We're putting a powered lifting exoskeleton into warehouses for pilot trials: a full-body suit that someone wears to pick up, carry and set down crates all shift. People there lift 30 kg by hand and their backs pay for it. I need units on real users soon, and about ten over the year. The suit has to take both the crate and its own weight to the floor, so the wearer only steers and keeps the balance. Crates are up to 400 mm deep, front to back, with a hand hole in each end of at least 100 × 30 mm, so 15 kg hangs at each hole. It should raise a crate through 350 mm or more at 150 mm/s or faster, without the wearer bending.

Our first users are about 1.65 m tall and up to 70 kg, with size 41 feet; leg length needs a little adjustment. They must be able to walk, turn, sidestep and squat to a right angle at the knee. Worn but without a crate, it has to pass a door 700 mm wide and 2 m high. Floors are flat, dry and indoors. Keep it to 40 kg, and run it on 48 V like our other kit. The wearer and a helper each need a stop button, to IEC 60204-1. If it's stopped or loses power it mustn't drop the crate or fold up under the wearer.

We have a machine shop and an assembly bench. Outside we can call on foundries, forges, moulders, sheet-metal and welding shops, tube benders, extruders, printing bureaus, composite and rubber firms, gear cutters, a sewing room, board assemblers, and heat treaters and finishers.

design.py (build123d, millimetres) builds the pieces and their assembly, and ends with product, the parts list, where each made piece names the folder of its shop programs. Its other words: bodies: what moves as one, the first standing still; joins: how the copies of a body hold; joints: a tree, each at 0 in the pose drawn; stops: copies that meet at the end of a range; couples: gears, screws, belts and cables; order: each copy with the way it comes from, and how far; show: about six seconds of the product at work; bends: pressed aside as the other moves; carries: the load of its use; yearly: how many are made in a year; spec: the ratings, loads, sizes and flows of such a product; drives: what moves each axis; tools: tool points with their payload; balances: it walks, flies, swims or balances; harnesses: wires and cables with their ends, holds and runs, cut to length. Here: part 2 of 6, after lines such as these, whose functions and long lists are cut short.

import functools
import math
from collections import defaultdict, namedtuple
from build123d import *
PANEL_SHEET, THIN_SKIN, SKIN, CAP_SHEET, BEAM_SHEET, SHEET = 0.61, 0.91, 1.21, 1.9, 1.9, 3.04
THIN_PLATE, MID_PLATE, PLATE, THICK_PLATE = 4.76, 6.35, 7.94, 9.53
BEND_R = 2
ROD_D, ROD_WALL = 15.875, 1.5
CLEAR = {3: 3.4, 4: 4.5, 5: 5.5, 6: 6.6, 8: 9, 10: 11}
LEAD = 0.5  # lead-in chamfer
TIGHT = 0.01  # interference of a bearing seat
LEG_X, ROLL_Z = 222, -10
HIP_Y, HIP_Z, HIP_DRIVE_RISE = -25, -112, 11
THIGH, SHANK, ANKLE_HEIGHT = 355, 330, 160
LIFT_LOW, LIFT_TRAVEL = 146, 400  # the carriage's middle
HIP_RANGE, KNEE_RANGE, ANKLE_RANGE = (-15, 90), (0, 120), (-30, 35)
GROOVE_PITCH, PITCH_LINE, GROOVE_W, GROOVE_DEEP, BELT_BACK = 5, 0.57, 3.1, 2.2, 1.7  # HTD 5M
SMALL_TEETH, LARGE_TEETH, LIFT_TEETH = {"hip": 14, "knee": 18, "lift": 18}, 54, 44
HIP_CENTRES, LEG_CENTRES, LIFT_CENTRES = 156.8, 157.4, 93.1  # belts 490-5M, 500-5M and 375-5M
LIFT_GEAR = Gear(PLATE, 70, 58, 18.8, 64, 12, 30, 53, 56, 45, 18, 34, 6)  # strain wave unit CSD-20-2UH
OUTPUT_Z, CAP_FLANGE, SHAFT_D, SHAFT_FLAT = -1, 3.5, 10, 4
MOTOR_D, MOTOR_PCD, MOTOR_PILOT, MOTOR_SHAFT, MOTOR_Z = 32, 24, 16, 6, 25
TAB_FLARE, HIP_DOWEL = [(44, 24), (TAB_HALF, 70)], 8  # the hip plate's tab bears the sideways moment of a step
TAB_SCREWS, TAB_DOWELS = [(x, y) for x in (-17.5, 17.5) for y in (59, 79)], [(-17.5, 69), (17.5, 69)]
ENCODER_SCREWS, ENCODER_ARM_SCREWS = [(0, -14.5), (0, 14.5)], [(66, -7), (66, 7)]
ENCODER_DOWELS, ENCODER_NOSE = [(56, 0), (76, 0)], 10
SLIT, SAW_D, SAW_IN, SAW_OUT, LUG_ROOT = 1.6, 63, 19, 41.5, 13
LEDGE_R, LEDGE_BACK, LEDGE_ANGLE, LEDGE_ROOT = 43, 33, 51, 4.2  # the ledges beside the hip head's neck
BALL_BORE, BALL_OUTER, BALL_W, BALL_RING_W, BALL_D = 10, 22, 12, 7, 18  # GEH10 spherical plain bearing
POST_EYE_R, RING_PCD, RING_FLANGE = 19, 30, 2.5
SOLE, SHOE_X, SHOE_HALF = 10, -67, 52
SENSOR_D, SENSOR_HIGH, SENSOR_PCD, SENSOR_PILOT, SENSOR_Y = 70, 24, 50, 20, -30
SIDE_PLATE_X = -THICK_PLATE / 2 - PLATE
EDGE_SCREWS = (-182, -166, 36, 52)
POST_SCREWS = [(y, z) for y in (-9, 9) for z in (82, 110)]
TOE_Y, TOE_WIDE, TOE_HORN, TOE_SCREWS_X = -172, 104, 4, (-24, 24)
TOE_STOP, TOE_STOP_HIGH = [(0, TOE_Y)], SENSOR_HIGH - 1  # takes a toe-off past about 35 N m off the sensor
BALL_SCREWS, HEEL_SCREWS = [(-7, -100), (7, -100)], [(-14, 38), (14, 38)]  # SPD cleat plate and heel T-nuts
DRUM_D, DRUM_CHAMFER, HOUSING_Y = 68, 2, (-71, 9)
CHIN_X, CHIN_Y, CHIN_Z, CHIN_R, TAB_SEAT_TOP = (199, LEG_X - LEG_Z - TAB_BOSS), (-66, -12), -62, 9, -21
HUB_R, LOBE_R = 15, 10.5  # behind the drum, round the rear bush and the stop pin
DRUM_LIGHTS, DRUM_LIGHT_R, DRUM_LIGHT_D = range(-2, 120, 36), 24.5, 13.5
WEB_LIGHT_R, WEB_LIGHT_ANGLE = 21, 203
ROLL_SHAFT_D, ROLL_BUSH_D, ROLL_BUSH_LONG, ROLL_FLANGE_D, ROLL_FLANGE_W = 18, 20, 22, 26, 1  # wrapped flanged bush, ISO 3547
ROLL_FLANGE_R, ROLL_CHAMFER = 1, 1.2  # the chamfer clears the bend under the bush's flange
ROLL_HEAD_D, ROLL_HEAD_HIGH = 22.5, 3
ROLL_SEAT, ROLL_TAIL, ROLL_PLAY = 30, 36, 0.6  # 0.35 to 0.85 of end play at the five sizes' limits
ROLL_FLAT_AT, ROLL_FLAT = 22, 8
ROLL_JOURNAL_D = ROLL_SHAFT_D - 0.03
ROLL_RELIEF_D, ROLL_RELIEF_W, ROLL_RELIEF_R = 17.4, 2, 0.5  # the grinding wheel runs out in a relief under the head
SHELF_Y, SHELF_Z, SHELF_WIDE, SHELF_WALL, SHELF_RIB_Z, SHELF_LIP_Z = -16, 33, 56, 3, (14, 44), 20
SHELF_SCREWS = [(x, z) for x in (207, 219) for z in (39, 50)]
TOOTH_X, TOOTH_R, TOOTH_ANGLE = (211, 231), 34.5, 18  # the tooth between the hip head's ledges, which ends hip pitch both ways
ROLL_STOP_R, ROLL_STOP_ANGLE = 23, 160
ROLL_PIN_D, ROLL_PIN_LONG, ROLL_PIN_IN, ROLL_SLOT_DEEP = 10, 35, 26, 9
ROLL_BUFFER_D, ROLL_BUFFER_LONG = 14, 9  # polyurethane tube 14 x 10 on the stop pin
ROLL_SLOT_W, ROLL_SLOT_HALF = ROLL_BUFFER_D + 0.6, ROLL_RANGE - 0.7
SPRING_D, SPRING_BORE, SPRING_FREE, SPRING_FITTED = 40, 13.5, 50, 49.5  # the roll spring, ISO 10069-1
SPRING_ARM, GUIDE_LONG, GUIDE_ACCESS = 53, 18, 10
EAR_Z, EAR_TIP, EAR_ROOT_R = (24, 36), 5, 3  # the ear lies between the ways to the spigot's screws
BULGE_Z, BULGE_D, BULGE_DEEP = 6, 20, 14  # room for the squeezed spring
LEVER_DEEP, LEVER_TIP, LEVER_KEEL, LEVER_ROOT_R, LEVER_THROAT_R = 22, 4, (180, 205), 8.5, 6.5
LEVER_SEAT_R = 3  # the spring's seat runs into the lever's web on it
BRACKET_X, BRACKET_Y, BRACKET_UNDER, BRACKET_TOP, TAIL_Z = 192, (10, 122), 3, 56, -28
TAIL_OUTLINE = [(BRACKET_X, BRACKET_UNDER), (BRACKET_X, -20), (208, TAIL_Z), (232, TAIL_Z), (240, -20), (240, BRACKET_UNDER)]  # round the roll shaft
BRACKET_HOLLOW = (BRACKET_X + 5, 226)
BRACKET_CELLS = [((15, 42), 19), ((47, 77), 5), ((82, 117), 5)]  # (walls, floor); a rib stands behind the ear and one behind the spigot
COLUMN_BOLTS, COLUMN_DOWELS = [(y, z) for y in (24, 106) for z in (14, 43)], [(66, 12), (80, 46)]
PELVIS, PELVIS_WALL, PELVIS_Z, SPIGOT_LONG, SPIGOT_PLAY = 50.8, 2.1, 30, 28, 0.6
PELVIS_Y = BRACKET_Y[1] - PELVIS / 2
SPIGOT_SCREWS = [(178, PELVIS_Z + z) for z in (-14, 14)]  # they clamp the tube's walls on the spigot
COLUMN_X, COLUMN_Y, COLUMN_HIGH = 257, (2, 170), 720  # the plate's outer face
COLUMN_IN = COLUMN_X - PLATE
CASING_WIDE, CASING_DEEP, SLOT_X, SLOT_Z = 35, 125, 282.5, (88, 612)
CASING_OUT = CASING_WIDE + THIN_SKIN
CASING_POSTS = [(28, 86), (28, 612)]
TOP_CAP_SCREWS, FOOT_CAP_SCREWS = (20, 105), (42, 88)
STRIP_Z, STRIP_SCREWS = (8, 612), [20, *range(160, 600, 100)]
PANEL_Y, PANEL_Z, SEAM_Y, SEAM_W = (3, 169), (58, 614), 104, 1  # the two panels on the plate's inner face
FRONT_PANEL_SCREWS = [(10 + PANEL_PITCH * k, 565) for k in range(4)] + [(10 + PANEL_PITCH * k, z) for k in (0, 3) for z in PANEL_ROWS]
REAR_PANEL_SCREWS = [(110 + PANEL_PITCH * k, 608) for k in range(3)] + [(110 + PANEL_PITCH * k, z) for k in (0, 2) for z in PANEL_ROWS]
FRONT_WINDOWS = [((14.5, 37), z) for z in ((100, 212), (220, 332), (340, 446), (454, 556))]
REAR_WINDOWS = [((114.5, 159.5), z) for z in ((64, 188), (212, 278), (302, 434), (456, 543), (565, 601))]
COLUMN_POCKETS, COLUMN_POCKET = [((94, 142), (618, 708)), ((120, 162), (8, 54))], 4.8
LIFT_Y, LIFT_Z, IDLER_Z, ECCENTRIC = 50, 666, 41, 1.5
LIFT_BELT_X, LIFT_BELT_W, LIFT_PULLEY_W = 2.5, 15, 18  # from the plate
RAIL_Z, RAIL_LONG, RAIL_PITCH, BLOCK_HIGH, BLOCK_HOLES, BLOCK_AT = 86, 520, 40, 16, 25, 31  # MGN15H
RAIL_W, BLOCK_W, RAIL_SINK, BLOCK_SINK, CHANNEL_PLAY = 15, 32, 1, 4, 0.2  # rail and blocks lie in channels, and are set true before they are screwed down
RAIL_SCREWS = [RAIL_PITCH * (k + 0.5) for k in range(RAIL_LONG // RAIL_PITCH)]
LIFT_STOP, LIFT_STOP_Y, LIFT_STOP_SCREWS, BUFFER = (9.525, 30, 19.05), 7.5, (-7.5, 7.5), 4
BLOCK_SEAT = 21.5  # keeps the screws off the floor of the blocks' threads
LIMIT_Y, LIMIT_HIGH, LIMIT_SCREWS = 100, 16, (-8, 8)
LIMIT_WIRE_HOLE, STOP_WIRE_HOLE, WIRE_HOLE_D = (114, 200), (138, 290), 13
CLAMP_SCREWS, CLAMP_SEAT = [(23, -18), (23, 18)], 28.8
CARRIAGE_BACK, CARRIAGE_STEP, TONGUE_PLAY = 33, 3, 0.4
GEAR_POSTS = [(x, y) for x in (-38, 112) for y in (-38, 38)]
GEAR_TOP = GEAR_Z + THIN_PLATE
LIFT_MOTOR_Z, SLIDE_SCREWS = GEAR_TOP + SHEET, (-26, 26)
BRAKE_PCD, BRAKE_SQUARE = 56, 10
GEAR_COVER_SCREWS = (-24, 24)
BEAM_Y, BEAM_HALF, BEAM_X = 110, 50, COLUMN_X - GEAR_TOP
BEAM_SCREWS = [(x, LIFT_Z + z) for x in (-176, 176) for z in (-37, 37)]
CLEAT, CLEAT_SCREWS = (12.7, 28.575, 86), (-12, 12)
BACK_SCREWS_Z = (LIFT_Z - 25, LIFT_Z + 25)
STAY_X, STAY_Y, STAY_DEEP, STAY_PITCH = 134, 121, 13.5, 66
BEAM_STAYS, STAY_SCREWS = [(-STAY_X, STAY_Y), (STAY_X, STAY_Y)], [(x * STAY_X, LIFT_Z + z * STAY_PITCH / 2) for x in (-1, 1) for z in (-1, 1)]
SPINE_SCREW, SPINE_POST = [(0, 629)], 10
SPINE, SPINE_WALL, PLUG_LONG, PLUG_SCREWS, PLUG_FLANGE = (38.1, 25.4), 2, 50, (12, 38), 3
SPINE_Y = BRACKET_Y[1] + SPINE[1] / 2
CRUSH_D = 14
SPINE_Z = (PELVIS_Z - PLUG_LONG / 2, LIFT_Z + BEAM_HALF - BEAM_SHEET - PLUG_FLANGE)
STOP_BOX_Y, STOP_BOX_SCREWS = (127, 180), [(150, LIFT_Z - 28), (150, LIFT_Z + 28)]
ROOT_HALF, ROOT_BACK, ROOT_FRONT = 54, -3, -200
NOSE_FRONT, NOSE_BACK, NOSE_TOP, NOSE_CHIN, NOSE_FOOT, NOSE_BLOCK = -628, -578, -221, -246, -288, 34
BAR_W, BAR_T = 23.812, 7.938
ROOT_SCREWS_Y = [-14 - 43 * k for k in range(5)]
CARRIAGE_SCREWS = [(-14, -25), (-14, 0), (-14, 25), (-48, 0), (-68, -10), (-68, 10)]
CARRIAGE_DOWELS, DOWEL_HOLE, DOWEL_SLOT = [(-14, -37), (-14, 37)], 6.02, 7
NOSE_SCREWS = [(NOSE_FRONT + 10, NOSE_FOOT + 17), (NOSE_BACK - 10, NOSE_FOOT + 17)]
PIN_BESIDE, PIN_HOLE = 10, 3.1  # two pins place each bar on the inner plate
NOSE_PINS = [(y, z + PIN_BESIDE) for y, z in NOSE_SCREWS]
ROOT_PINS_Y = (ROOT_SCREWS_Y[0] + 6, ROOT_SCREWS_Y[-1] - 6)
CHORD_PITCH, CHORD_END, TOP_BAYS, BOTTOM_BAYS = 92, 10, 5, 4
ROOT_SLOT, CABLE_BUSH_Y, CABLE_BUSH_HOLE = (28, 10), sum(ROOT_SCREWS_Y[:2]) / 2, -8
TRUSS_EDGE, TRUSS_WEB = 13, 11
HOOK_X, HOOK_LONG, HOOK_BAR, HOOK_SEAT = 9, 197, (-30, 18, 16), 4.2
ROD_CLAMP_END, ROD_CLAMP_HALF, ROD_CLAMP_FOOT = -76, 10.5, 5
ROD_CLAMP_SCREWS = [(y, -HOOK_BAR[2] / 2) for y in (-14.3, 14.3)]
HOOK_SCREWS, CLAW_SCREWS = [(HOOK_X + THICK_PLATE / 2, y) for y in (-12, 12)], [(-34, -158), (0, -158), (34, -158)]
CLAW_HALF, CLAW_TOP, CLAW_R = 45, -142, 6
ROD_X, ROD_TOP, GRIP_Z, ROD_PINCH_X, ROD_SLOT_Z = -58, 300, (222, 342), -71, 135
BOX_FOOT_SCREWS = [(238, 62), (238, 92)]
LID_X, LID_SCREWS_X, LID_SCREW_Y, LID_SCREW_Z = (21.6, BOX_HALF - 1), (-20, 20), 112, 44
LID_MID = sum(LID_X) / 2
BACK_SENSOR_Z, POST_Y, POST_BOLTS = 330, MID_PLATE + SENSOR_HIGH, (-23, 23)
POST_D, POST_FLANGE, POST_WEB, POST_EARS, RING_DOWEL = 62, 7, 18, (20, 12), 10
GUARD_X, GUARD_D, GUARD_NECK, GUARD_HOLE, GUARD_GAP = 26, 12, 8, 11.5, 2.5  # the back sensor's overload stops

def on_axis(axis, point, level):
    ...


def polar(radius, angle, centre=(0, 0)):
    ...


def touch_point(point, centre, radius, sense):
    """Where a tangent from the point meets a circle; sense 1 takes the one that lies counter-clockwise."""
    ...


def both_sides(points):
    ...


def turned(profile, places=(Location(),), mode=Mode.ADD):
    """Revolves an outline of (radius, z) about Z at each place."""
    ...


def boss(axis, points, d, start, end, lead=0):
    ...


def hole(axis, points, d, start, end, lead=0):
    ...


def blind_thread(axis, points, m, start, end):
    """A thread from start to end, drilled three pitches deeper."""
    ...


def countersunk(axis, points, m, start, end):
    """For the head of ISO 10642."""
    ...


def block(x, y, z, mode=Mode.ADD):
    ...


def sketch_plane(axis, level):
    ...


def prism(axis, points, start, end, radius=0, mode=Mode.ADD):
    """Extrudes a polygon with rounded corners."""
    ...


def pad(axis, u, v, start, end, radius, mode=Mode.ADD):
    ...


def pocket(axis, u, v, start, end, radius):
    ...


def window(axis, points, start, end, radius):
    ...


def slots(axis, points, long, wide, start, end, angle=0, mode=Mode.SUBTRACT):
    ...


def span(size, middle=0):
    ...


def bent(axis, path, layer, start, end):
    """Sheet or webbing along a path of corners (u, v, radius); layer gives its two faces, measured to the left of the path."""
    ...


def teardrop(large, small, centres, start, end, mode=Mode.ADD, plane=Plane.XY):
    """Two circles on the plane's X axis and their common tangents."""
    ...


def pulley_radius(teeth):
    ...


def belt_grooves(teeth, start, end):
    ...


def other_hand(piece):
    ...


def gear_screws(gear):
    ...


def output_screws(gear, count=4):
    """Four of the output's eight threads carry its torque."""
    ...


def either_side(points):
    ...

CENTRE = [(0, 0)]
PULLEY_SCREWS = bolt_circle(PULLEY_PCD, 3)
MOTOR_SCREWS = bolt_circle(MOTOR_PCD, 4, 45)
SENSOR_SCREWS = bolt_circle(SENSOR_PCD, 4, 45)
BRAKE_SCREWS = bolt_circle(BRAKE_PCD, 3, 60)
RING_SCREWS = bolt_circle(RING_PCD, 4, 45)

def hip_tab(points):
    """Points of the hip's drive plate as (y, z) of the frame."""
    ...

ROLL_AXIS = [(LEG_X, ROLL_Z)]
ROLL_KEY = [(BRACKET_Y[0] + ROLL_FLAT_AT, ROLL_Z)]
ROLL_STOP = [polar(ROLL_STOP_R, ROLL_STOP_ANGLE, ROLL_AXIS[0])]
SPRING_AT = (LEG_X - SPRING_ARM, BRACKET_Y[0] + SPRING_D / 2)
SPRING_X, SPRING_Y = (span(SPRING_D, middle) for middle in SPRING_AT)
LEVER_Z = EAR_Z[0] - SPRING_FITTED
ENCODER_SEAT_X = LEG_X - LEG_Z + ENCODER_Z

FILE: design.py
def spring_lever():
    """Runs from the roll housing's hub round the hip bracket's corner, and ends in the roll spring's lower seat"""
    (pin_x, pin_z), axis, root, back, under = ROLL_STOP[0], ROLL_AXIS[0], CHIN_Y[1], HOUSING_Y[1], LEVER_Z - LEVER_DEEP
    (tip, flank), edge, end = SPRING_X, pin_x - LOBE_R, SPRING_Y[1]
    knee, heel = ((x, under) for x in LEVER_KEEL)
    rim = touch_point((knee[0], root), SPRING_AT, SPRING_D / 2, -1)
    with BuildPart() as part:
        with BuildSketch(Plane.XY.offset(under)) as seat:
            with BuildLine():
                Polyline((flank, SPRING_AT[1]), (flank, back), (heel[0], back), (heel[0], root), (knee[0], root), rim)
                ThreePointArc(rim, (tip, SPRING_AT[1]), (flank, SPRING_AT[1]))
            make_face()
            fillet(seat.vertices().sort_by_distance((flank, back))[0], LEVER_THROAT_R)
        extrude(amount=LEVER_DEEP)
        window("Y", [(tip, LEVER_Z - LEVER_TIP), (tip, under), knee], root, end, 0)
        window("X", [(end, LEVER_Z - LEVER_TIP), (end, under), (SPRING_AT[1] - GUIDE_ACCESS, under)], tip, edge, 0)
        with BuildSketch(sketch_plane("Y", back)) as web:
            Polygon(axis, (edge, pin_z), (edge, LEVER_Z), (knee[0], LEVER_Z), knee, heel, touch_point(heel, axis, HUB_R, 1), align=None)
            fillet(web.vertices().sort_by_distance((edge, LEVER_Z))[0], LEVER_ROOT_R)
        extrude(amount=back - root)
        with BuildSketch(sketch_plane("X", tip)) as cove:
            with Locations((back, LEVER_Z)):
                Rectangle(LEVER_SEAT_R, LEVER_SEAT_R, align=Align.MIN)
            with Locations((back + LEVER_SEAT_R, LEVER_Z + LEVER_SEAT_R)):
                Circle(LEVER_SEAT_R, mode=Mode.SUBTRACT)
        over_seat = extrude(seat.sketch, LEVER_DEEP + LEVER_SEAT_R, mode=Mode.PRIVATE)
        behind_web = extrude(web.sketch, LEVER_SEAT_R, dir=(0, 1, 0), mode=Mode.PRIVATE)
        add(extrude(cove.sketch, LEG_X - tip, mode=Mode.PRIVATE) & over_seat & behind_web)
        hole("Z", [SPRING_AT], GUIDE_ACCESS, LEVER_Z, under)  # for the guide's screw and its driver
    return part.part


@functools.cache
def make_left_roll_housing():
    """A drum on the roll axis; its chin carries the hip plate outboard, the encoder's arm inboard, and the tooth that ends hip pitch."""
    (inner, outer), (front, back), (chin_front, drum_back), axis = CHIN_X, HOUSING_Y, CHIN_Y, ROLL_AXIS[0]
    arm, eaves, hip = ENCODER_SEAT_X, -28, (HIP_Y, HIP_Z)
    cheek = touch_point((inner, CHIN_Z), axis, DRUM_D / 2, -1)
    flanks = [270 - HIP_RANGE[1] - LEDGE_ANGLE - angle for angle in (0, TOOTH_ANGLE)]
    root = polar((CHIN_Z - HIP_Z) / math.sin(math.radians(flanks[1])), flanks[1], hip)
    with BuildPart() as part:
        boss("Y", ROLL_AXIS, DRUM_D, drum_back, front, DRUM_CHAMFER)
        with BuildSketch(sketch_plane("Y", drum_back)) as chin:
            Polygon(axis, cheek, (inner, CHIN_Z), (outer, CHIN_Z), (outer, ROLL_Z), align=None)
            fillet(chin.vertices().group_by(Axis.Y)[0].sort_by(Axis.X)[0], CHIN_R)
        extrude(amount=drum_back - chin_front)
        with BuildSketch(sketch_plane("X", TOOTH_X[0])) as tooth:
            Polygon((chin_front, CHIN_Z + 5), (chin_front, CHIN_Z), polar(LEDGE_R + 3, flanks[0], hip), *(polar(TOOTH_R, angle, hip) for angle in flanks),
                    root, (drum_back, CHIN_Z), (drum_back, CHIN_Z + 5), align=None)
            fillet(tooth.vertices().sort_by_distance(root)[0], 6.5)
        extrude(amount=TOOTH_X[1] - TOOTH_X[0])
        toward_pin = Plane(on_axis("Y", axis, 0), on_axis("Y", polar(1, ROLL_STOP_ANGLE), 0), (0, 1, 0))
        teardrop(HUB_R, LOBE_R, ROLL_STOP_R, drum_back, back, plane=toward_pin)
        pocket("X", (chin_front, back + 20), (CHIN_Z - 20, TAB_SEAT_TOP), LEG_X + DRUM_D / 2, outer, 6.5)  # the hip plate's seat
        pocket("X", (chin_front + 7, drum_back), (CHIN_Z - 20, eaves), LEG_X - DRUM_D / 2, arm, 7)  # for the encoder's arm
        add(spring_lever())
        hole("Y", [polar(DRUM_LIGHT_R, angle, axis) for angle in DRUM_LIGHTS], DRUM_LIGHT_D, drum_back, front + 4)  # lightening
        hole("Y", [polar(WEB_LIGHT_R, WEB_LIGHT_ANGLE, axis)], DRUM_LIGHT_D, back, front + 4)  # lightening
        for face in HOUSING_Y:
            hole("Y", ROLL_AXIS, ROLL_BUSH_D, face, (front + back) / 2, ROLL_CHAMFER)
        hole("Y", ROLL_STOP, 10.5, front, front + 6)
        hole("Y", ROLL_STOP, CLEAR[6], front, back)
        hole("Y", ROLL_STOP, ROLL_PIN_D - TIGHT, back, back - ROLL_PIN_IN)  # for the stop pin
        blind_thread("X", hip_tab(TAB_SCREWS), 5, outer, outer - 12)
        hole("X", hip_tab(TAB_DOWELS), HIP_DOWEL - TIGHT, outer, outer - 13)
        blind_thread("X", hip_tab([(y, x) for x, y in ENCODER_ARM_SCREWS]), 3, arm, arm + 7)
        hole("X", hip_tab([(y, x) for x, y in ENCODER_DOWELS]), 2.99, arm, arm + 5.6)
    return part.part


def make_right_roll_housing():
    return other_hand(make_left_roll_housing())


def make_roll_shaft(stock=0):
    """Z points forward from the hip bracket's face; a screw draws it onto the floor of its bore, and a set screw in its flat keys and locks it.
    The hip's torque bends it, so its journal is induction-hardened and ground."""
    head = BRACKET_Y[0] - HOUSING_Y[0] + ROLL_FLANGE_W + ROLL_PLAY
    with BuildPart() as part:
        boss("Z", CENTRE, ROLL_HEAD_D, head, head + ROLL_HEAD_HIGH, LEAD)
        boss("Z", CENTRE, ROLL_JOURNAL_D + 2 * stock, head, -ROLL_SEAT, 2 * LEAD + stock)
        with BuildSketch(Plane.XZ):
            with Locations((ROLL_RELIEF_D / 2, head)):
                RectangleRounded(ROLL_HEAD_D, ROLL_RELIEF_W, ROLL_RELIEF_R, align=(Align.MIN, Align.MAX))
        revolve(mode=Mode.SUBTRACT)
        blind_thread("Z", CENTRE, 6, -ROLL_SEAT, 13 - ROLL_SEAT)
        block((-ROLL_SHAFT_D, -ROLL_FLAT), span(ROLL_SHAFT_D), span(7, -ROLL_FLAT_AT), Mode.SUBTRACT)
    return part.part


def make_spring_guide():
    """Hangs under the hip bracket's ear; the roll spring grips it"""
    with BuildPart() as part:
        boss("Z", CENTRE, SPRING_BORE + 0.2, 0, -GUIDE_LONG, 2 * LEAD)
        hole("Z", CENTRE, CLEAR[4], 0, -GUIDE_LONG)
    return part.part


def make_roll_buffer():
    """A sleeve on the stop pin, which meets both ends of the slot"""
    return make_ring(ROLL_PIN_D, ROLL_BUFFER_D, ROLL_BUFFER_LONG)


def make_left_roll_shelf():
    """Roofs the gap between the drum and the hip bracket, in which the stop pin swings."""
    (inner, outer), face, under = (BRACKET_X, BRACKET_X + SHELF_WIDE), BRACKET_Y[0], SHELF_Z - SHELF_WALL
    rib, lip, (low, high) = inner + SHELF_WALL, outer - SHELF_WALL, SHELF_RIB_Z
    with BuildPart() as part:
        with BuildSketch(sketch_plane("Y", face)) as section:
            Polygon((inner, low), (rib, low), (rib, under), (lip, under), (lip, SHELF_LIP_Z), (outer, SHELF_LIP_Z), (outer, SHELF_Z), (rib, SHELF_Z),
                    (rib, high), (inner, high), align=None)
            fillet([v for v in section.vertices() if inner + 1 < v.X < outer - 1 and under - 1 < v.Y < SHELF_Z + 1], 4.2)
        extrude(amount=face - SHELF_Y)
        with BuildSketch(sketch_plane("Y", face)) as foot:
            Polygon((inner, under), (outer, under), (outer, BRACKET_TOP), (inner, BRACKET_TOP), align=None)
            fillet(foot.vertices().group_by(Axis.Y)[-1], 3)
        extrude(amount=SHELF_WALL)
        hole("Y", SHELF_SCREWS, CLEAR[4], face - SHELF_WALL, face)
    return part.part


def make_right_roll_shelf():
    return other_hand(make_left_roll_shelf())


# ======== Feet

def make_foot_post():
    """Drawn as (y, z) of the foot."""
    eye = [(0, ANKLE_HEIGHT)]
    with BuildPart() as part:
        prism("Z", both_sides([(17, 72), (17, 120), (12, 130), (12, ANKLE_HEIGHT)]), 0, THICK_PLATE, 4)
        boss("Z", eye, 2 * POST_EYE_R, 0, THICK_PLATE)
        hole("Z", eye, BALL_OUTER - 2, THICK_PLATE, 0)
        hole("Z", eye, BALL_OUTER - TIGHT, THICK_PLATE, (THICK_PLATE - BALL_RING_W) / 2, LEAD)
        hole("Z", [(x, y + ANKLE_HEIGHT) for x, y in RING_SCREWS], 3, THICK_PLATE, 0)
        hole("Z", POST_SCREWS, CLEAR[5], THICK_PLATE, 0)
    return part.part


def make_bearing_ring():
    with BuildPart() as part:
        boss("Z", CENTRE, 2 * POST_EYE_R + 1, 0, RING_FLANGE)
        boss("Z", CENTRE, BALL_OUTER - 0.1, 0, (BALL_RING_W - THICK_PLATE) / 2)
        hole("Z", CENTRE, BALL_OUTER - 2.5, RING_FLANGE, -2, LEAD)
        countersunk("Z", RING_SCREWS, 3, RING_FLANGE, 0)
    return part.part


def make_side_plate():
    """Drawn as (y, z) of the foot."""
    outline = [(-191, SOLE), (-157, SOLE), (-148, 34), (-60, 44), (18, 44), (27, SOLE), (61, SOLE), (61, 56), (20, 123), (-24, 123), (-191, 68)]
    lights = [[(-27, 56), (-27, 108), (-62, 97), (-62, 56)], [(-72, 54), (-72, 94), (-112, 81), (-112, 50)],
              [(-122, 49), (-122, 78), (-178, 60), (-178, 43)], [(22, 56), (48, 56), (22, 98)], [(34, 26), (52, 26), (52, 46), (30, 46)]]
    with BuildPart() as part:
        prism("Z", outline, 0, PLATE, 4)
        for light in lights:
            window("Z", light, 0, PLATE, 4)
        hole("Z", POST_SCREWS, 5, PLATE, 0)
        hole("Z", [(y, SOLE + THICK_PLATE / 2) for y in EDGE_SCREWS], CLEAR[5], PLATE, 0)
    return part.part


FLANK = [(30, 75), (SHOE_HALF, 60), (SHOE_HALF, -178), (24, -204)]
OUTRIGGER = [(SHOE_HALF, 21), (86, 16), (86, -36), (SHOE_HALF, -62)]  # runs out under the ankle, through the side plate's arch
FOOTPRINT = FLANK[:2] + OUTRIGGER + both_sides(FLANK)[2:]
FOOT_WINDOWS = [((-39, 36), y) for y in ((-163, -122), (-114, -66), (6, 58))]
FOOT_SENSOR_SCREWS = [(x, y + SENSOR_Y) for x, y in SENSOR_SCREWS]


def make_ground_plate():
    edge = SIDE_PLATE_X - SHOE_X
    with BuildPart() as part:
        prism("Z", FOOTPRINT, 0, THICK_PLATE, 10)
        for first, last in (EDGE_SCREWS[:2], EDGE_SCREWS[2:]):
            block((20, edge), (first - 8, last + 8), (0, THICK_PLATE))
        for x, y in FOOT_WINDOWS:
            pocket("Z", x, y, 0, THICK_PLATE, 10)
        hole("Z", TOE_STOP, 4, THICK_PLATE, 0)
        hole("Z", [(0, SENSOR_Y)], SENSOR_PILOT + 0.5, THICK_PLATE, 0)
        hole("Z", FOOT_SENSOR_SCREWS, CLEAR[6], THICK_PLATE, 0)
        blind_thread("X", [(y, THICK_PLATE / 2) for y in EDGE_SCREWS], 5, edge, edge - 10)
    return part.part


def make_sole():
    with BuildPart() as part:
        prism("Z", [(0.96 * x, y - math.copysign(2, y)) for x, y in FOOTPRINT], 0, SOLE, 12)
        hole("Z", FOOT_SENSOR_SCREWS, 14, SOLE, 0)
        for _, y in FOOT_WINDOWS:
            pocket("Z", span(68), y, 0, SOLE, 10)
    return part.part


def make_shoe_plate():
    with BuildPart() as part:
        prism("Z", both_sides([(34, 70), (37, -20), (48, -100), (40, -178), (20, -197)]), 0, MID_PLATE, 12)
        pocket("Z", span(36), (-158, -118), 0, MID_PLATE, 10)
        hole("Z", [(0, SENSOR_Y)], SENSOR_PILOT + 0.5, MID_PLATE, 0)
        countersunk("Z", FOOT_SENSOR_SCREWS, 6, MID_PLATE, 0)
        hole("Z", BALL_SCREWS + HEEL_SCREWS, CLEAR[5], MID_PLATE, 0)
        hole("Z", [(x, TOE_Y) for x in TOE_SCREWS_X], CLEAR[4], MID_PLATE, 0)
        slots("Z", [(0, -186)], 22, 7, 0, MID_PLATE)
    return part.part


def make_toe_block():
    with BuildPart() as part:
        pad("Z", span(TOE_WIDE), span(10), 0, 17, 2)
        block(span(TOE_WIDE - 2 * TOE_HORN), span(10), (11, 17), Mode.SUBTRACT)
        hole("Z", [(x, 0) for x in TOE_SCREWS_X], 4, 11, 0)
    return part.part


def make_heel_cup():
    with BuildPart() as part:
        bent("Y", [(-45, 42), (-45, 0, 4), (45, 0, 4), (45, 42)], (0, -SHEET), 10, 72)
        hole("Z", HEEL_SCREWS, CLEAR[5], 0, -SHEET)
        slots("X", [(41, 31)], 36, 5, -50, 50)
    return part.part


# ======== Pelvis and spine

def spring_ear():
    """The roll spring's upper seat, on the hip bracket's inner face"""
    (under, top), (front, back), tip = EAR_Z, SPRING_Y, SPRING_X[0]
    (low, high), wall = (under - 2 * EAR_ROOT_R, top + 2 * EAR_ROOT_R), BRACKET_X + EAR_ROOT_R
    with BuildPart() as part:
        with BuildSketch(sketch_plane("Y", back)) as side:
            Polygon((tip, under), (BRACKET_X, under), (BRACKET_X, low), (wall, low), (wall, high), (BRACKET_X, high), (BRACKET_X, top),
                    (BRACKET_X - 2 * EAR_ROOT_R, top), (tip, under + EAR_TIP), align=None)
            fillet([side.vertices().sort_by_distance((BRACKET_X, z))[0] for z in EAR_Z], EAR_ROOT_R)
        extrude(amount=back - front)
        with BuildSketch(Plane.XY.offset(low)):
            SlotCenterPoint((wall, SPRING_AT[1]), SPRING_AT, SPRING_D)
        extrude(amount=high - low, mode=Mode.INTERSECT)
    return part.part

def make_left_hip_bracket():
    """Joins pelvis tube, column and roll shaft; the roll spring bears up against its ear."""
    inner, front = BRACKET_X, BRACKET_Y[0]
    spigot = PELVIS - 2 * PELVIS_WALL - SPIGOT_PLAY
    slot_ends = [polar(ROLL_STOP_R, angle, ROLL_AXIS[0]) for angle in span(2 * ROLL_SLOT_HALF, ROLL_STOP_ANGLE)]
    with BuildPart() as part:
        block((inner, COLUMN_IN), BRACKET_Y, (BRACKET_UNDER, BRACKET_TOP))
        prism("Y", TAIL_OUTLINE, front, front + ROLL_TAIL)
        add(spring_ear())
        pad("X", span(spigot, PELVIS_Y), span(spigot, PELVIS_Z), inner, inner - SPIGOT_LONG, 4)
        pocket("X", span(23, PELVIS_Y), span(40, PELVIS_Z), inner - SPIGOT_LONG, sum(BRACKET_HOLLOW) / 2, 9)
        for walls, floor in BRACKET_CELLS:
            pocket("Z", BRACKET_HOLLOW, walls, BRACKET_TOP, floor, 9)
        pocket("X", (33, 59), (9, 50), COLUMN_IN, 229, 9)
        pocket("X", (41, 98), (20, 39), COLUMN_IN, 229, 9)
        pocket("X", (74, 98), (9, 39), COLUMN_IN, 229, 9)
        slots("X", [(66, 28.5)], 102, 13.5, COLUMN_IN, 229)  # between the column's bolts
        hole("X", [(front + ROLL_FLAT_AT, BULGE_Z)], BULGE_D, inner, inner + BULGE_DEEP)
        hole("Z", [SPRING_AT], 4, *EAR_Z)
        hole("Y", ROLL_AXIS, ROLL_SHAFT_D, front, front + ROLL_SEAT, LEAD)
        hole("Y", ROLL_AXIS, CLEAR[6], front, front + ROLL_TAIL)
        hole("X", ROLL_KEY, 6, inner, LEG_X)
        hole("Y", SHELF_SCREWS, 4, front, front + 12)
        with BuildSketch(sketch_plane("Y", front)):  # the stop pin's slot, open inboard
            with BuildLine(mode=Mode.PRIVATE) as sweep_line:
                CenterArc(ROLL_AXIS[0], ROLL_STOP_R, ROLL_STOP_ANGLE - ROLL_SLOT_HALF, 2 * ROLL_SLOT_HALF)
            SlotArc(sweep_line.edge(), ROLL_SLOT_W)
            with Locations(*slot_ends):
                Rectangle(ROLL_SLOT_W, ROLL_SLOT_W, align=(Align.MAX, Align.CENTER))
        extrude(amount=-ROLL_SLOT_DEEP, mode=Mode.SUBTRACT)
        hole("Y", SPIGOT_SCREWS, 8, *span(PELVIS, PELVIS_Y))
        blind_thread("X", COLUMN_BOLTS, 8, COLUMN_IN, COLUMN_IN - 15)
        hole("X", COLUMN_DOWELS, 5.99, COLUMN_IN, COLUMN_IN - 14)
        blind_thread("Z", BOX_FOOT_SCREWS, 4, BRACKET_TOP, BRACKET_TOP - 8)
    return part.part


def make_right_hip_bracket():
    return other_hand(make_left_hip_bracket())


PLUG_LOW = [(0, SPINE_Z[0] + z) for z in PLUG_SCREWS]
PLUG_HIGH = [(0, SPINE_Z[1] - z - 22) for z in PLUG_SCREWS]
POST_HOLES = [(0, BACK_SENSOR_Z + z) for z in POST_BOLTS]
GUARDS = both_sides([(GUARD_X, PELVIS_Z)])
LID_HOLES_X = [side * LID_MID + x for side in (1, -1) for x in LID_SCREWS_X]


def make_pelvis_tube():
    front, back = span(PELVIS, PELVIS_Y)
    with BuildPart() as part:
        with BuildSketch(Plane.YZ):
            with Locations((PELVIS_Y, PELVIS_Z)):
                Rectangle(PELVIS, PELVIS)
                Rectangle(PELVIS - 2 * PELVIS_WALL, PELVIS - 2 * PELVIS_WALL, mode=Mode.SUBTRACT)
        extrude(amount=BRACKET_X, both=True)
        hole("Y", both_sides(SPIGOT_SCREWS), CLEAR[8], front, back)
        hole("Y", PLUG_LOW, CLEAR[6], front, back)
        hole("Y", PLUG_LOW, 12, front, PELVIS_Y)  # for the spine's screws to pass
        hole("Y", [(x, LID_SCREW_Z) for x in LID_HOLES_X], 3, back, PELVIS_Y)
        hole("Y", GUARDS, GUARD_D, front, PELVIS_Y)
        hole("Y", GUARDS, CLEAR[5], back, PELVIS_Y)
    return part.part


def make_spine():
    with BuildPart() as part:
        with BuildSketch(Plane.XY.offset(SPINE_Z[0])):
            with Locations((0, SPINE_Y)):
                Rectangle(*SPINE)
                Rectangle(SPINE[0] - 2 * SPINE_WALL, SPINE[1] - 2 * SPINE_WALL, mode=Mode.SUBTRACT)
        extrude(amount=SPINE_Z[1] - SPINE_Z[0])
        front, back = span(SPINE[1], SPINE_Y)
        hole("Y", PLUG_LOW, CLEAR[6], front, SPINE_Y)
        hole("Y", POST_HOLES, RING_DOWEL, front, SPINE_Y)
        hole("Y", PLUG_HIGH, CLEAR[6], back, SPINE_Y)
        hole("Y", POST_HOLES, CRUSH_D, back, SPINE_Y)
        hole("Y", SPINE_SCREW, 4, front, SPINE_Y)
    return part.part


def make_crush_sleeve():
    """Keeps a bolt of the sensor post from flattening the spine; its nose dowels the post to the spine's front wall"""
    with BuildPart() as part:
        boss("Z", CENTRE, CRUSH_D - 0.2, 0, SPINE[1] - SPINE_WALL)
        boss("Z", CENTRE, RING_DOWEL - 0.05, 0, -SPINE_WALL - 4, LEAD)
        hole("Z", CENTRE, CLEAR[6], *span(2 * SPINE[1]))
    return part.part


PLUG = (SPINE[0] - 2 * SPINE_WALL - 0.2, SPINE[1] - 2 * SPINE_WALL - 0.2)


def make_foot_plug():
    """The nut block in the spine's foot"""
    with BuildPart() as part:
        pad("Z", span(PLUG[0]), (0, PLUG[1]), 0, PLUG_LONG, 5)
        pad("Z", span(SPINE[0]), (-SPINE_WALL, SPINE[1] - SPINE_WALL), 0, -PLUG_FLANGE, 1)
        hole("Y", [(0, z) for z in PLUG_SCREWS], 6, 0, PLUG[1])
    return part.part


def make_head_plug():
    """Takes the hanging eye in the spine's head"""
    with BuildPart() as part:
        pad("Z", span(PLUG[0]), (-PLUG[1], 0), 0, -PLUG_LONG - 18, 5)
        pad("Z", span(SPINE[0]), (SPINE_WALL - SPINE[1], SPINE_WALL), 0, PLUG_FLANGE, 1)
        hole("Y", [(0, z - SPINE_Z[1]) for _, z in PLUG_HIGH], 6, 0, -PLUG[1])
        blind_thread("Z", [(0, SPINE_WALL - SPINE[1] / 2)], 10, PLUG_FLANGE, PLUG_FLANGE - 19)
    return part.part


# ======== Columns. Plates are drawn as (y, z) of the frame, Z outboard from the column plate's outer face.

def at_lift(points):
    return [(LIFT_Y + x, LIFT_Z + y) for x, y in points]


CARRIAGE_HALF = ROOT_HALF - BAR_T - TONGUE_PLAY
STOP_REACH = CARRIAGE_HALF + BUFFER + LIFT_STOP[1] / 2
LIFT_STOPS = [(LIFT_STOP_Y, LIFT_LOW - STOP_REACH), (LIFT_STOP_Y, LIFT_LOW + LIFT_TRAVEL + STOP_REACH)]
LIFT_STOP_HOLES = [(y, z + step) for y, z in LIFT_STOPS for step in LIFT_STOP_SCREWS]
LIMITS = [(LIMIT_Y, LIFT_LOW), (LIMIT_Y, LIFT_LOW + LIFT_TRAVEL)]
LIMIT_HOLES = [(y, z + step) for y, z in LIMITS for step in LIMIT_SCREWS]
RAIL_HOLES = [(LIFT_Y, RAIL_Z + z) for z in RAIL_SCREWS]
STRIP_HOLES = [(z, -PLATE / 2) for z in STRIP_SCREWS]
BELT_FACE, OVER_BELT = LIFT_Y - pulley_radius(LIFT_TEETH), LIFT_BELT_X + LIFT_BELT_W + 0.5


@functools.cache
def make_left_column_plate():
    """The band under the rail stays solid against the arm's twist; windows lighten the rest."""
    with BuildPart() as part:
        pad("Z", COLUMN_Y, (0, COLUMN_HIGH), -PLATE, 0, 2)
        for y, z in FRONT_WINDOWS + REAR_WINDOWS:
            pocket("Z", y, z, 0, -PLATE, 6)
        for y, z in COLUMN_POCKETS:
            pocket("Z", y, z, 0, -COLUMN_POCKET, 9)
        pocket("Z", span(RAIL_W + CHANNEL_PLAY, LIFT_Y), (RAIL_Z - 7, RAIL_Z + RAIL_LONG + 7), 0, -RAIL_SINK, 6.5)
        hole("Z", at_lift(CENTRE), LIFT_GEAR.pilot, -PLATE, 0, LEAD)
        hole("Z", at_lift(GEAR_POSTS) + CASING_POSTS + LIFT_STOP_HOLES + STOP_BOX_SCREWS, 4, 0, -PLATE)
        hole("Z", at_lift(gear_screws(LIFT_GEAR)) + RAIL_HOLES + LIMIT_HOLES + FRONT_PANEL_SCREWS + REAR_PANEL_SCREWS, 3, 0, -PLATE)
        hole("Z", [(LIFT_Y + ECCENTRIC, IDLER_Z)], 6, 0, -PLATE)
        hole("Z", [LIMIT_WIRE_HOLE, STOP_WIRE_HOLE], WIRE_HOLE_D, 0, -PLATE)
        hole("Z", COLUMN_DOWELS, 6.02, 0, -PLATE)
        countersunk("Z", COLUMN_BOLTS, 8, 0, -PLATE)
        blind_thread("X", [(LIFT_Z + z, -PLATE / 2) for z in GEAR_COVER_SCREWS] + STRIP_HOLES, 3, COLUMN_Y[0], COLUMN_Y[0] + 8)
        blind_thread("X", [(z, -PLATE / 2) for z in BACK_SCREWS_Z], 4, COLUMN_Y[1], COLUMN_Y[1] - 8)
        blind_thread("Y", [(y, -PLATE / 2) for y in TOP_CAP_SCREWS], 3, COLUMN_HIGH, COLUMN_HIGH - 7)
        blind_thread("Y", [(y, -PLATE / 2) for y in FOOT_CAP_SCREWS], 3, 0, 7)
    return part.part


def make_right_column_plate():
    return other_hand(make_left_column_plate())


def make_front_panel():
    """Closes the column plate's windows beside the lift belt."""
    with BuildPart() as part:
        pad("Z", (PANEL_Y[0], SEAM_Y - SEAM_W / 2), PANEL_Z, 0, PANEL_SHEET, 2)
        hole("Z", FRONT_PANEL_SCREWS, CLEAR[3], PANEL_SHEET, 0)
    return part.part


def make_rear_panel():
    """Closes the windows behind the rail; it is cut well clear of the cables."""
    y, z = LIMIT_WIRE_HOLE
    with BuildPart() as part:
        pad("Z", (SEAM_Y + SEAM_W / 2, PANEL_Y[1]), PANEL_Z, 0, PANEL_SHEET, 2)
        hole("Z", REAR_PANEL_SCREWS, CLEAR[3], PANEL_SHEET, 0)
        hole("Z", [STOP_WIRE_HOLE], WIRE_HOLE_D + 7, PANEL_SHEET, 0)
        slots("Z", [(SEAM_Y, z)], 2 * (y - SEAM_Y) + WIRE_HOLE_D + 7, WIRE_HOLE_D + 7, 0, PANEL_SHEET)
    return part.part


def make_edge_strip():
    """Faces the column plate's front edge beside the arm; Y runs up."""
    with BuildPart() as part:
        pad("Z", span(7.5), STRIP_Z, 0, SKIN, 1)
        hole("Z", [(0, z) for z in STRIP_SCREWS], CLEAR[3], SKIN, 0)
    return part.part


def make_left_casing():
    front, back = THIN_SKIN, CASING_DEEP - THIN_SKIN
    with BuildPart() as part:
        bent("Y", [(front, 0.3), (front, CASING_WIDE, BEND_R), (back, CASING_WIDE, BEND_R), (back, 0.3)], (0, THIN_SKIN), 0, COLUMN_HIGH)
        block((0, front), SLOT_Z, (0, SLOT_X - COLUMN_X), Mode.SUBTRACT)  # the carriage's slot
        hole("Z", CASING_POSTS, CLEAR[4], CASING_OUT, CASING_WIDE)
        hole("Z", at_lift(CENTRE), 46, CASING_OUT, CASING_WIDE)  # to reach the lift pulley's screws
    return part.part


def make_right_casing():
    return other_hand(make_left_casing())


def make_side_cap():
    with BuildPart() as part:
        turned([(22.7, 4.5), (22.7, 0.2 - THIN_SKIN), (23.35, -THIN_SKIN - 0.45), (22.7, -5), (21.4, -5), (21.4, 4.5)])  # barbs with 45 degree backs
        with BuildSketch(Plane.XY.offset(-5)):  # leaves four snap fingers that bend from the crown
            Rectangle(60, 19)
            Rectangle(19, 60)
        extrude(amount=10, mode=Mode.SUBTRACT)
        turned([(0, 6), (25, 6), (28, 3.5), (28, 0), (26, 0), (26, 2.8), (24, 4.5), (0, 4.5)])
        fillet(part.edges().filter_by(GeomType.CIRCLE).group_by(Axis.Z)[-1], 4)
        block((25, 29), span(8), (0, 1.5), Mode.SUBTRACT)  # a notch to pry it off by
    return part.part


def column_cap(thickness, inner, screws):
    with BuildPart() as part:
        pad("Z", (inner, CASING_OUT), (0, CASING_DEEP), 0, thickness, 3)
        hole("Z", [(-PLATE / 2, y) for y in screws], CLEAR[3], thickness, 0)
    return part.part


def make_top_cap():
    return column_cap(CAP_SHEET, -PLATE - 1, TOP_CAP_SCREWS)


def make_foot_cap():
    """Guards the lift belt's idler from below"""
    return column_cap(SKIN, 0.4 - PLATE, FOOT_CAP_SCREWS)


def make_lift_pulley():
    """Bolts on the lift reducer's output, and its pilot shuts the grease in"""
    with BuildPart() as part:
        boss("Z", CENTRE, 2 * pulley_radius(LIFT_TEETH), 0, LIFT_PULLEY_W)
        boss("Z", CENTRE, LIFT_GEAR.bore - 0.03, 0, -3, LEAD)
        hole("Z", CENTRE, 56, LIFT_PULLEY_W, 8)
        hole("Z", CENTRE, 13, 8, 2)
        belt_grooves(LIFT_TEETH, 0, LIFT_PULLEY_W)
        hole("Z", output_screws(LIFT_GEAR), CLEAR[6], 8, 0)
    return part.part


def make_idler_axle():
    """An eccentric: turning it by its flats tensions the lift belt"""
    with BuildPart() as part:
        boss("Z", CENTRE, 16.98, 20, 0.3, LEAD)
        boss("Z", CENTRE, 24, 20, 23)
        for side in (1, -1):
            block(span(24), (side * 9.5, side * 12), (20, 23), Mode.SUBTRACT)
        hole("Z", [(ECCENTRIC, 0)], CLEAR[6], 23, 0)
    return part.part


def make_lift_stop():
    """Takes the lift's full force at either end of the rail"""
    with BuildPart() as part:
        block(span(LIFT_STOP[0]), span(LIFT_STOP[1]), (0, LIFT_STOP[2]))
        hole("Z", [(0, y) for y in LIFT_STOP_SCREWS], CLEAR[4], LIFT_STOP[2], 0)
    return part.part


def make_lift_buffer():
    """Bonded on a lift stop's end"""
    with BuildPart() as part:
        pad("Z", span(9), span(18), 0, BUFFER, 1)
    return part.part


BLOCK_SCREWS = [(LIFT_Y + y, middle + z) for middle in (-BLOCK_AT, BLOCK_AT) for y in span(BLOCK_HOLES) for z in span(BLOCK_HOLES)]


def make_carriage():
    """Rides on the rail blocks, which lie in its channel. Its tongue is as thick as the arm's bars; inside the casing a deep back bridges the belt"""
    seat, ribs, half = BLOCK_HIGH - RAIL_SINK, span(BLOCK_W + 9, LIFT_Y), CARRIAGE_HALF
    bridge = [(-10, half), (20, half), (31, 49), (ribs[1], 49), (ribs[1], 8), (LIMIT_Y + 7, 8)]  # ends in the limit switches' flag
    with BuildPart() as part:
        block((-76, BELT_FACE - BELT_BACK), span(2 * half), (0, BAR_W))
        prism("Z", either_side(bridge), seat - BLOCK_SINK, CARRIAGE_BACK, 6.5)
        for x in ((-76, CARRIAGE_STEP), (LIFT_Y, LIMIT_Y + 7)):
            block(x, span(2 * ROOT_HALF), (BAR_W, CARRIAGE_BACK), Mode.SUBTRACT)
        block((ROOT_BACK + 1, 20), span(2 * ROOT_HALF), (0, 1.5), Mode.SUBTRACT)
        block(span(BLOCK_W + CHANNEL_PLAY, LIFT_Y), span(2 * ROOT_HALF), (0, seat), Mode.SUBTRACT)
        for x in ((BELT_FACE - BELT_BACK, ribs[0]), (ribs[1], LIMIT_Y + 7)):
            block(x, span(2 * ROOT_HALF), (0, OVER_BELT), Mode.SUBTRACT)
        for side in (1, -1):
            window("Z", [(-24, side * 60), (-24, side * 17), (-100, side * 17), (-100, side * 60)], 0, BAR_W, 9)
        pocket("Z", (-43, -20), span(20), 0, BAR_W, 6.8)
        hole("Z", CARRIAGE_SCREWS + BLOCK_SCREWS, CLEAR[3], BAR_W, 0)
        hole("Z", CARRIAGE_DOWELS, 5.99, BAR_W, 0)
        hole("Z", BLOCK_SCREWS, 6, CARRIAGE_BACK, BLOCK_SEAT)
        hole("Z", CLAMP_SCREWS, CLEAR[4], CARRIAGE_BACK, 0)
        hole("Z", CLAMP_SCREWS, 7.5, CARRIAGE_BACK, CLAMP_SEAT)
        hole("Z", [(LIMIT_Y, 0)], 6.1, OVER_BELT, OVER_BELT + 3)  # for the magnet that trips the limit switches
    return part.part


def make_belt_clamp():
    """Its grooves take the teeth of both ends of the lift belt"""
    low, high = LIFT_BELT_X, OVER_BELT
    with BuildPart() as part:
        block((BELT_FACE, 29), span(62), (low, high))
        slots("Z", [(BELT_FACE, GROOVE_PITCH * (k - 5.5)) for k in range(12)], 2 * GROOVE_DEEP, GROOVE_W + 0.3, low, high)
        hole("Z", CLAMP_SCREWS, 4, high, low)
    return part.part


CLEAT_X = BEAM_Y + BEAM_SHEET - LIFT_Y + CLEAT[0] / 2
LIFT_MOTOR_SCREWS = [(LIFT_CENTRES + x, y) for x, y in MOTOR_SCREWS]
SLIDE_HOLES = [(LIFT_CENTRES, y) for y in SLIDE_SCREWS]


def make_motor_slide():
    """Moves the lift motor to tension its belt; its screws are reached with the beam's back off"""
    with BuildPart() as part:
        pad("Z", span(MOTOR_D + 1), span(MOTOR_D + 6), 0, SHEET, 8)
        pad("Z", span(16), span(66), 0, SHEET, 4)
        hole("Z", CENTRE, MOTOR_PILOT + 0.2, SHEET, 0)
        hole("Z", MOTOR_SCREWS, CLEAR[3], SHEET, 0)
        slots("Z", [(0, y) for y in SLIDE_SCREWS], 7.5, CLEAR[4], 0, SHEET)
    return part.part


def make_gear_plate():
    """Carries the lift's motor and brake"""
    with BuildPart() as part:
        pad("Z", (-47, COLUMN_Y[1] - LIFT_Y - 0.5), span(94), 0, THIN_PLATE, 3)
        hole("Z", CENTRE, 32, THIN_PLATE, 0)
        hole("Z", BRAKE_SCREWS, 3, THIN_PLATE, 0)
        countersunk("Z", GEAR_POSTS, 4, THIN_PLATE, 0)
        hole("Z", [(CLEAT_X, y) for y in CLEAT_SCREWS], CLEAR[5], THIN_PLATE, 0)
        slots("Z", [(LIFT_CENTRES, 0)], 36, 33, 0, THIN_PLATE)  # passes the motor's pulley
        hole("Z", SLIDE_HOLES, 4, THIN_PLATE, 0)
        slots("Z", [(11, y) for y in (-36, 36)], 80, 11, 0, THIN_PLATE)
        for angle in (-20, 20):  # the brake's lead lies in the lower one
            slots("Z", [polar(61, angle)], 58, 6, 0, THIN_PLATE, angle)
    return part.part


def make_brake_hub():
    """Its square drives the brake's disc"""
    with BuildPart() as part:
        boss("Z", CENTRE, 30, 0, 3)
        pad("Z", span(BRAKE_SQUARE - 0.1), span(BRAKE_SQUARE - 0.1), 3, 17, 3)
        hole("Z", CENTRE, SHAFT_D, 0, 1.8)
        countersunk("Z", PULLEY_SCREWS, 3, 3, 0)
    return part.part


def make_gear_cover():
    """Slides off inboard, in front of the beam."""
    front, beam, wall = -LIFT_Y, BEAM_Y - LIFT_Y - 0.3, 2
    inside = GEAR_TOP + 0.3
    with BuildPart() as part:
        block((front, beam), span(2 * BEAM_HALF), (PLATE, inside + wall))
        fillet(part.edges().filter_by(Axis.Y).group_by(Axis.Z)[-1].sort_by(Axis.X)[0], 2)
        block((front, front + wall), span(2 * BEAM_HALF), (0, PLATE))
        turned([(0, inside), (44, inside), (44, inside + wall), (25, inside + 27), (0, inside + 27)])
        block((front + wall, beam), span(2 * (BEAM_HALF - wall)), (0, inside), Mode.SUBTRACT)
        turned([(0, inside), (43, inside), (24, inside + 25), (0, inside + 25)], mode=Mode.SUBTRACT)
        hole("X", [(y, PLATE / 2) for y in GEAR_COVER_SCREWS], 3.6, front, front + wall)
        slots("Z", [(beam + 2, z - LIFT_Z) for _, z in BEAM_SCREWS[2:]], 14, 10, inside, inside + wall, 90)  # pass the beam's screw heads
    return part.part


def make_beam_cleat():
    """Joins the top beam to a gear plate"""
    with BuildPart() as part:
        block(span(CLEAT[0]), span(CLEAT[2]), (0, CLEAT[1]))
        blind_thread("Z", [(0, y) for y in CLEAT_SCREWS], 5, 0, 10)
        hole("X", [(z - LIFT_Z, BEAM_X - x) for x, z in BEAM_SCREWS[2:]], 4, *span(CLEAT[0]))
    return part.part


def make_top_beam():
    low, high = span(2 * (BEAM_HALF - BEAM_SHEET), LIFT_Z)
    front, back = BEAM_Y + BEAM_SHEET, COLUMN_Y[1]
    with BuildPart() as part:
        bent("X", [(back, low), (front, low, BEND_R), (front, high, BEND_R), (back, high)], (0, BEAM_SHEET), *span(2 * COLUMN_IN - 1))
        for side in (1, -1):  # the web ends at the gear plates; the flanges run on over the motor belts
            block((side * (BEAM_X - 0.4), side * COLUMN_IN), (BEAM_Y, front + BEND_R + 1), span(2 * BEAM_HALF, LIFT_Z), Mode.SUBTRACT)
        pocket("Z", span(84), (BRACKET_Y[1] - 0.5, back + 10), low, low - BEAM_SHEET, 4)  # for the spine and the lift cables
        hole("Z", [(0, SPINE_Y)], CLEAR[10], high + BEAM_SHEET, high)
        hole("Y", BEAM_SCREWS + STAY_SCREWS + SPINE_SCREW, CLEAR[4], BEAM_Y, front)
        hole("Z", BEAM_STAYS, CLEAR[4], *span(2 * BEAM_HALF, LIFT_Z))
    return part.part


def make_beam_stay():
    """Ties the top beam's flanges to its web; X runs back from the web"""
    ends = span(2 * (BEAM_HALF - BEAM_SHEET))
    with BuildPart() as part:
        pad("Z", (0, STAY_DEEP), ends, 0, MID_PLATE, BEND_R + 0.2)
        hole("X", [(y, MID_PLATE / 2) for y in span(STAY_PITCH)], 4, 0, STAY_DEEP)
        for end in ends:
            blind_thread("Y", [(STAY_Y - BEAM_Y - BEAM_SHEET, MID_PLATE / 2)], 4, end, end - math.copysign(8, end))
    return part.part


BEAM_BACK_SCREWS = both_sides([(COLUMN_X - PLATE / 2, z) for z in BACK_SCREWS_Z])


def make_beam_back():
    """Closes the beam and ties the columns"""
    with BuildPart() as part:
        pad("Z", span(2 * COLUMN_X + 5), span(2 * BEAM_HALF, LIFT_Z), 0, SKIN, 3)
        hole("Z", BEAM_BACK_SCREWS, CLEAR[4], SKIN, 0)
    return part.part


def make_stop_box():
    """Holds the stop button behind the right column; Y runs down, Z outboard from the column plate."""
    with BuildPart() as part:
        pad("Z", STOP_BOX_Y, span(2 * BEAM_HALF), 0, CASING_WIDE, 4)
        pocket("Z", (STOP_BOX_Y[0] + 2.5, STOP_BOX_Y[1] - 2.5), span(2 * BEAM_HALF - 5), 0, CASING_WIDE - 2.5, 2)
        block((COLUMN_Y[1] - 0.5, STOP_BOX_Y[1]), span(2 * BEAM_HALF), (0, 3), Mode.SUBTRACT)
        screws = [(y, z - LIFT_Z) for y, z in STOP_BOX_SCREWS]
        boss("Z", screws, 12, 0, CASING_WIDE - 1)
        hole("Z", screws, 8.5, CASING_WIDE, 4)
        hole("Z", screws, 4.8, 4, 0)
        hole("X", [(0, 19)], 16.3, STOP_BOX_Y[1], STOP_BOX_Y[1] - 3)
        slots("Y", [(STOP_WIRE_HOLE[0], 0)], 18, 7, BEAM_HALF, BEAM_HALF - 3, 90)  # the cable's notch
    return part.part


# ======== Arms

def chord(start, end, inward):
    """A spacer bar's place along an edge of the arm plate."""
    angle = math.degrees(math.atan2(end[1] - start[1], end[0] - start[0]))
    return Pos(*start) * Rot(0, 0, angle) * Pos(0, inward * BAR_T / 2)


TOP_CHORD = chord((ROOT_FRONT, ROOT_HALF), (NOSE_FRONT, NOSE_TOP), 1) * Pos(14, 0)
BOTTOM_CHORD = chord((ROOT_FRONT, -ROOT_HALF), (NOSE_BACK, NOSE_CHIN), -1) * Pos(8, 0)


def chord_screws(bays):
    return [(CHORD_END + CHORD_PITCH * k, 0) for k in range(bays + 1)]


def chord_pins(bays):
    return [(CHORD_END + PIN_BESIDE, 0), (CHORD_END + CHORD_PITCH * bays - PIN_BESIDE, 0)]


def moved(place, points):
    return [tuple((place * Pos(*p)).position)[:2] for p in points]


ARM_SCREWS = ([(y, z) for y in ROOT_SCREWS_Y for z in span(2 * ROOT_HALF - BAR_T)] + moved(TOP_CHORD, chord_screws(TOP_BAYS))
              + moved(BOTTOM_CHORD, chord_screws(BOTTOM_BAYS)) + NOSE_SCREWS)
ARM_PINS = ([(y, z) for y in ROOT_PINS_Y for z in span(2 * ROOT_HALF - BAR_T)] + moved(TOP_CHORD, chord_pins(TOP_BAYS))
            + moved(BOTTOM_CHORD, chord_pins(BOTTOM_BAYS)) + NOSE_PINS)


def arm_plate():
    """A Warren truss between the root and the nose. One of the carriage's dowels goes in a hole, the other in a slot, whose flanks take the arm's moment."""
    outline = [(ROOT_BACK, ROOT_HALF), (ROOT_FRONT, ROOT_HALF), (NOSE_FRONT, NOSE_TOP), (NOSE_FRONT, NOSE_FOOT), (NOSE_BACK, NOSE_FOOT),
               (NOSE_BACK, NOSE_CHIN), (ROOT_FRONT, -ROOT_HALF), (ROOT_BACK, -ROOT_HALF)]
    inset = TRUSS_EDGE - (TRUSS_WEB + BAR_T) / 2
    upper = moved(TOP_CHORD, [(x, inset) for x in (-10, 115, 235, 345)])
    lower = moved(BOTTOM_CHORD, [(x, -inset) for x in (-10, 125, 245, 385)])
    nodes = [node for pair in zip(upper, lower) for node in pair]
    with BuildSketch() as plate:
        Polygon(*outline, align=None)
        fillet(plate.vertices().sort_by_distance((NOSE_FRONT, NOSE_TOP, 0))[0], 20)
        fillet([v for v in plate.vertices() if (round(v.X), round(v.Y)) in outline], 2)
    extrude(plate.sketch, SHEET, dir=(0, 0, 1))
    for k in range(len(nodes) - 2):
        with BuildSketch() as light:
            Polygon(*nodes[k:k + 3], align=None)
            offset(amount=-TRUSS_WEB / 2)
            fillet(light.vertices(), 4)
        extrude(light.sketch, SHEET, dir=(0, 0, 1), mode=Mode.SUBTRACT)
    hole("Z", CARRIAGE_DOWELS[:1], DOWEL_HOLE, SHEET, 0)
    slots("Z", CARRIAGE_DOWELS[1:], DOWEL_SLOT, DOWEL_HOLE, 0, SHEET, 90)


def make_inner_arm_plate():
    with BuildPart() as part:
        arm_plate()
        hole("Z", ARM_SCREWS + CARRIAGE_SCREWS, 3, SHEET, 0)
        hole("Z", ARM_PINS, 2.99, SHEET, 0)
    return part.part


@functools.cache
def make_left_arm_plate():
    with BuildPart() as part:
        arm_plate()
        countersunk("Z", ARM_SCREWS + CARRIAGE_SCREWS, 3, SHEET, 0)
    return part.part


def make_right_arm_plate():
    return other_hand(make_left_arm_plate())


def spacer_bar(x, screws, pins, lights, light_long):
    with BuildPart() as part:
        block(x, span(BAR_T), (0, BAR_W))
        hole("Z", screws, CLEAR[3], BAR_W, 0)
        hole("Z", pins, PIN_HOLE, BAR_W, 0)
        slots("Y", [(at, BAR_W / 2) for at in lights], light_long, ROOT_SLOT[1], *span(BAR_T))
    return part.part


def chord_bar(bays):
    screws = chord_screws(bays)
    return spacer_bar((0, screws[-1][0] + CHORD_END), screws, chord_pins(bays), [x + CHORD_PITCH / 2 for x, _ in screws[:-1]], 44)


def make_top_chord():
    return chord_bar(TOP_BAYS)


def make_bottom_chord():
    return chord_bar(BOTTOM_BAYS)


def make_root_bar():
    """Faced to the thickness of the carriage's tongue."""
    lights = [(a + b) / 2 for a, b in zip(ROOT_SCREWS_Y, ROOT_SCREWS_Y[1:])]
    return spacer_bar((ROOT_FRONT + 3, ROOT_BACK), [(y, 0) for y in ROOT_SCREWS_Y], [(y, 0) for y in ROOT_PINS_Y], lights, ROOT_SLOT[0])


def make_nose_block():
    with BuildPart() as part:
        block((NOSE_FRONT, NOSE_BACK), (NOSE_FOOT, NOSE_FOOT + NOSE_BLOCK), (0, BAR_W))
        hole("Z", NOSE_SCREWS, CLEAR[3], BAR_W, 0)
        hole("Z", NOSE_PINS, PIN_HOLE, BAR_W, 0)
        blind_thread("Y", [((NOSE_FRONT + NOSE_BACK) / 2, BAR_W / 2)], 6, NOSE_FOOT, NOSE_FOOT + 14)
    return part.part


# ======== Hooks and grips

def make_hook_bar():
    end, half, high = HOOK_BAR
    with BuildPart() as part:
        pad("Z", (end, HOOK_X + THICK_PLATE + 1), span(2 * half), 0, -high, 1)
        pocket("Z", (end + 4, -9), span(20), 0, -high, 7)
        hole("Z", CENTRE, 6, 0, -high)
        hole("Z", HOOK_SCREWS, CLEAR[4], 0, -high)
        hole("Z", HOOK_SCREWS, 7.5, 0, -HOOK_SEAT)
        blind_thread("X", ROD_CLAMP_SCREWS, 4, end, end + 10.5)
    return part.part

def make_rod_clamp():
    """A slit clamp on a foot, screwed to the hook bar's end."""
    end, half, high = HOOK_BAR
    with BuildPart() as part:
        pad("Z", (ROD_CLAMP_END, end), span(2 * ROD_CLAMP_HALF), 0, -high, 1)
        pad("Z", (end - ROD_CLAMP_FOOT, end), span(2 * half), 0, -high, 1)
        hole("Z", [(ROD_X, 0)], ROD_D, 0, -high, LEAD)
        block((ROD_CLAMP_END, ROD_X), span(SLIT), (-high, 0), Mode.SUBTRACT)
        hole("Y", [(ROD_PINCH_X, -high / 2)], CLEAR[4], -half, 0)
        hole("Y", [(ROD_PINCH_X, -high / 2)], 4, 0, half)
        hole("X", ROD_CLAMP_SCREWS, CLEAR[4], end, end - ROD_CLAMP_FOOT)
    return part.part


def make_hook_plate():
    """Drawn as (y, z) of the hook."""
    top = -HOOK_BAR[2]
    with BuildPart() as part:
        prism("Z", both_sides([(17, top), (17, -82), (CLAW_HALF, CLAW_TOP), (CLAW_HALF, -HOOK_LONG)]), 0, THICK_PLATE, 2)
        pocket("Z", span(15), (-70, -28), 0, THICK_PLATE, 4)
        window("Z", both_sides([(6, -85), (30, -138)]), 0, THICK_PLATE, 4)
        for y in (-17, 17):
            pocket("Z", span(13, y), (-185, -156), 0, THICK_PLATE, 4)
        blind_thread("Y", [(y, x - HOOK_X) for x, y in HOOK_SCREWS], 4, top, top - 10)
        hole("Z", CLAW_SCREWS, 5, THICK_PLATE, 0)
    return part.part


def make_claw():
    """Two prongs reach into a crate's hand hole, and their tips turn up behind its rim."""
    floor = -HOOK_LONG - 4
    with BuildPart() as part:
        bent("Y", [(-THIN_PLATE, CLAW_TOP), (-THIN_PLATE, floor, CLAW_R), (-66, floor, CLAW_R), polar(24, 125, (-66, floor))], (0, THIN_PLATE), -CLAW_HALF, CLAW_HALF)
        pocket("Z", (-120, -30), span(50), floor - 10, floor + 30, 12)
        hole("X", CLAW_SCREWS, CLEAR[5], 0, -THIN_PLATE)
    return part.part
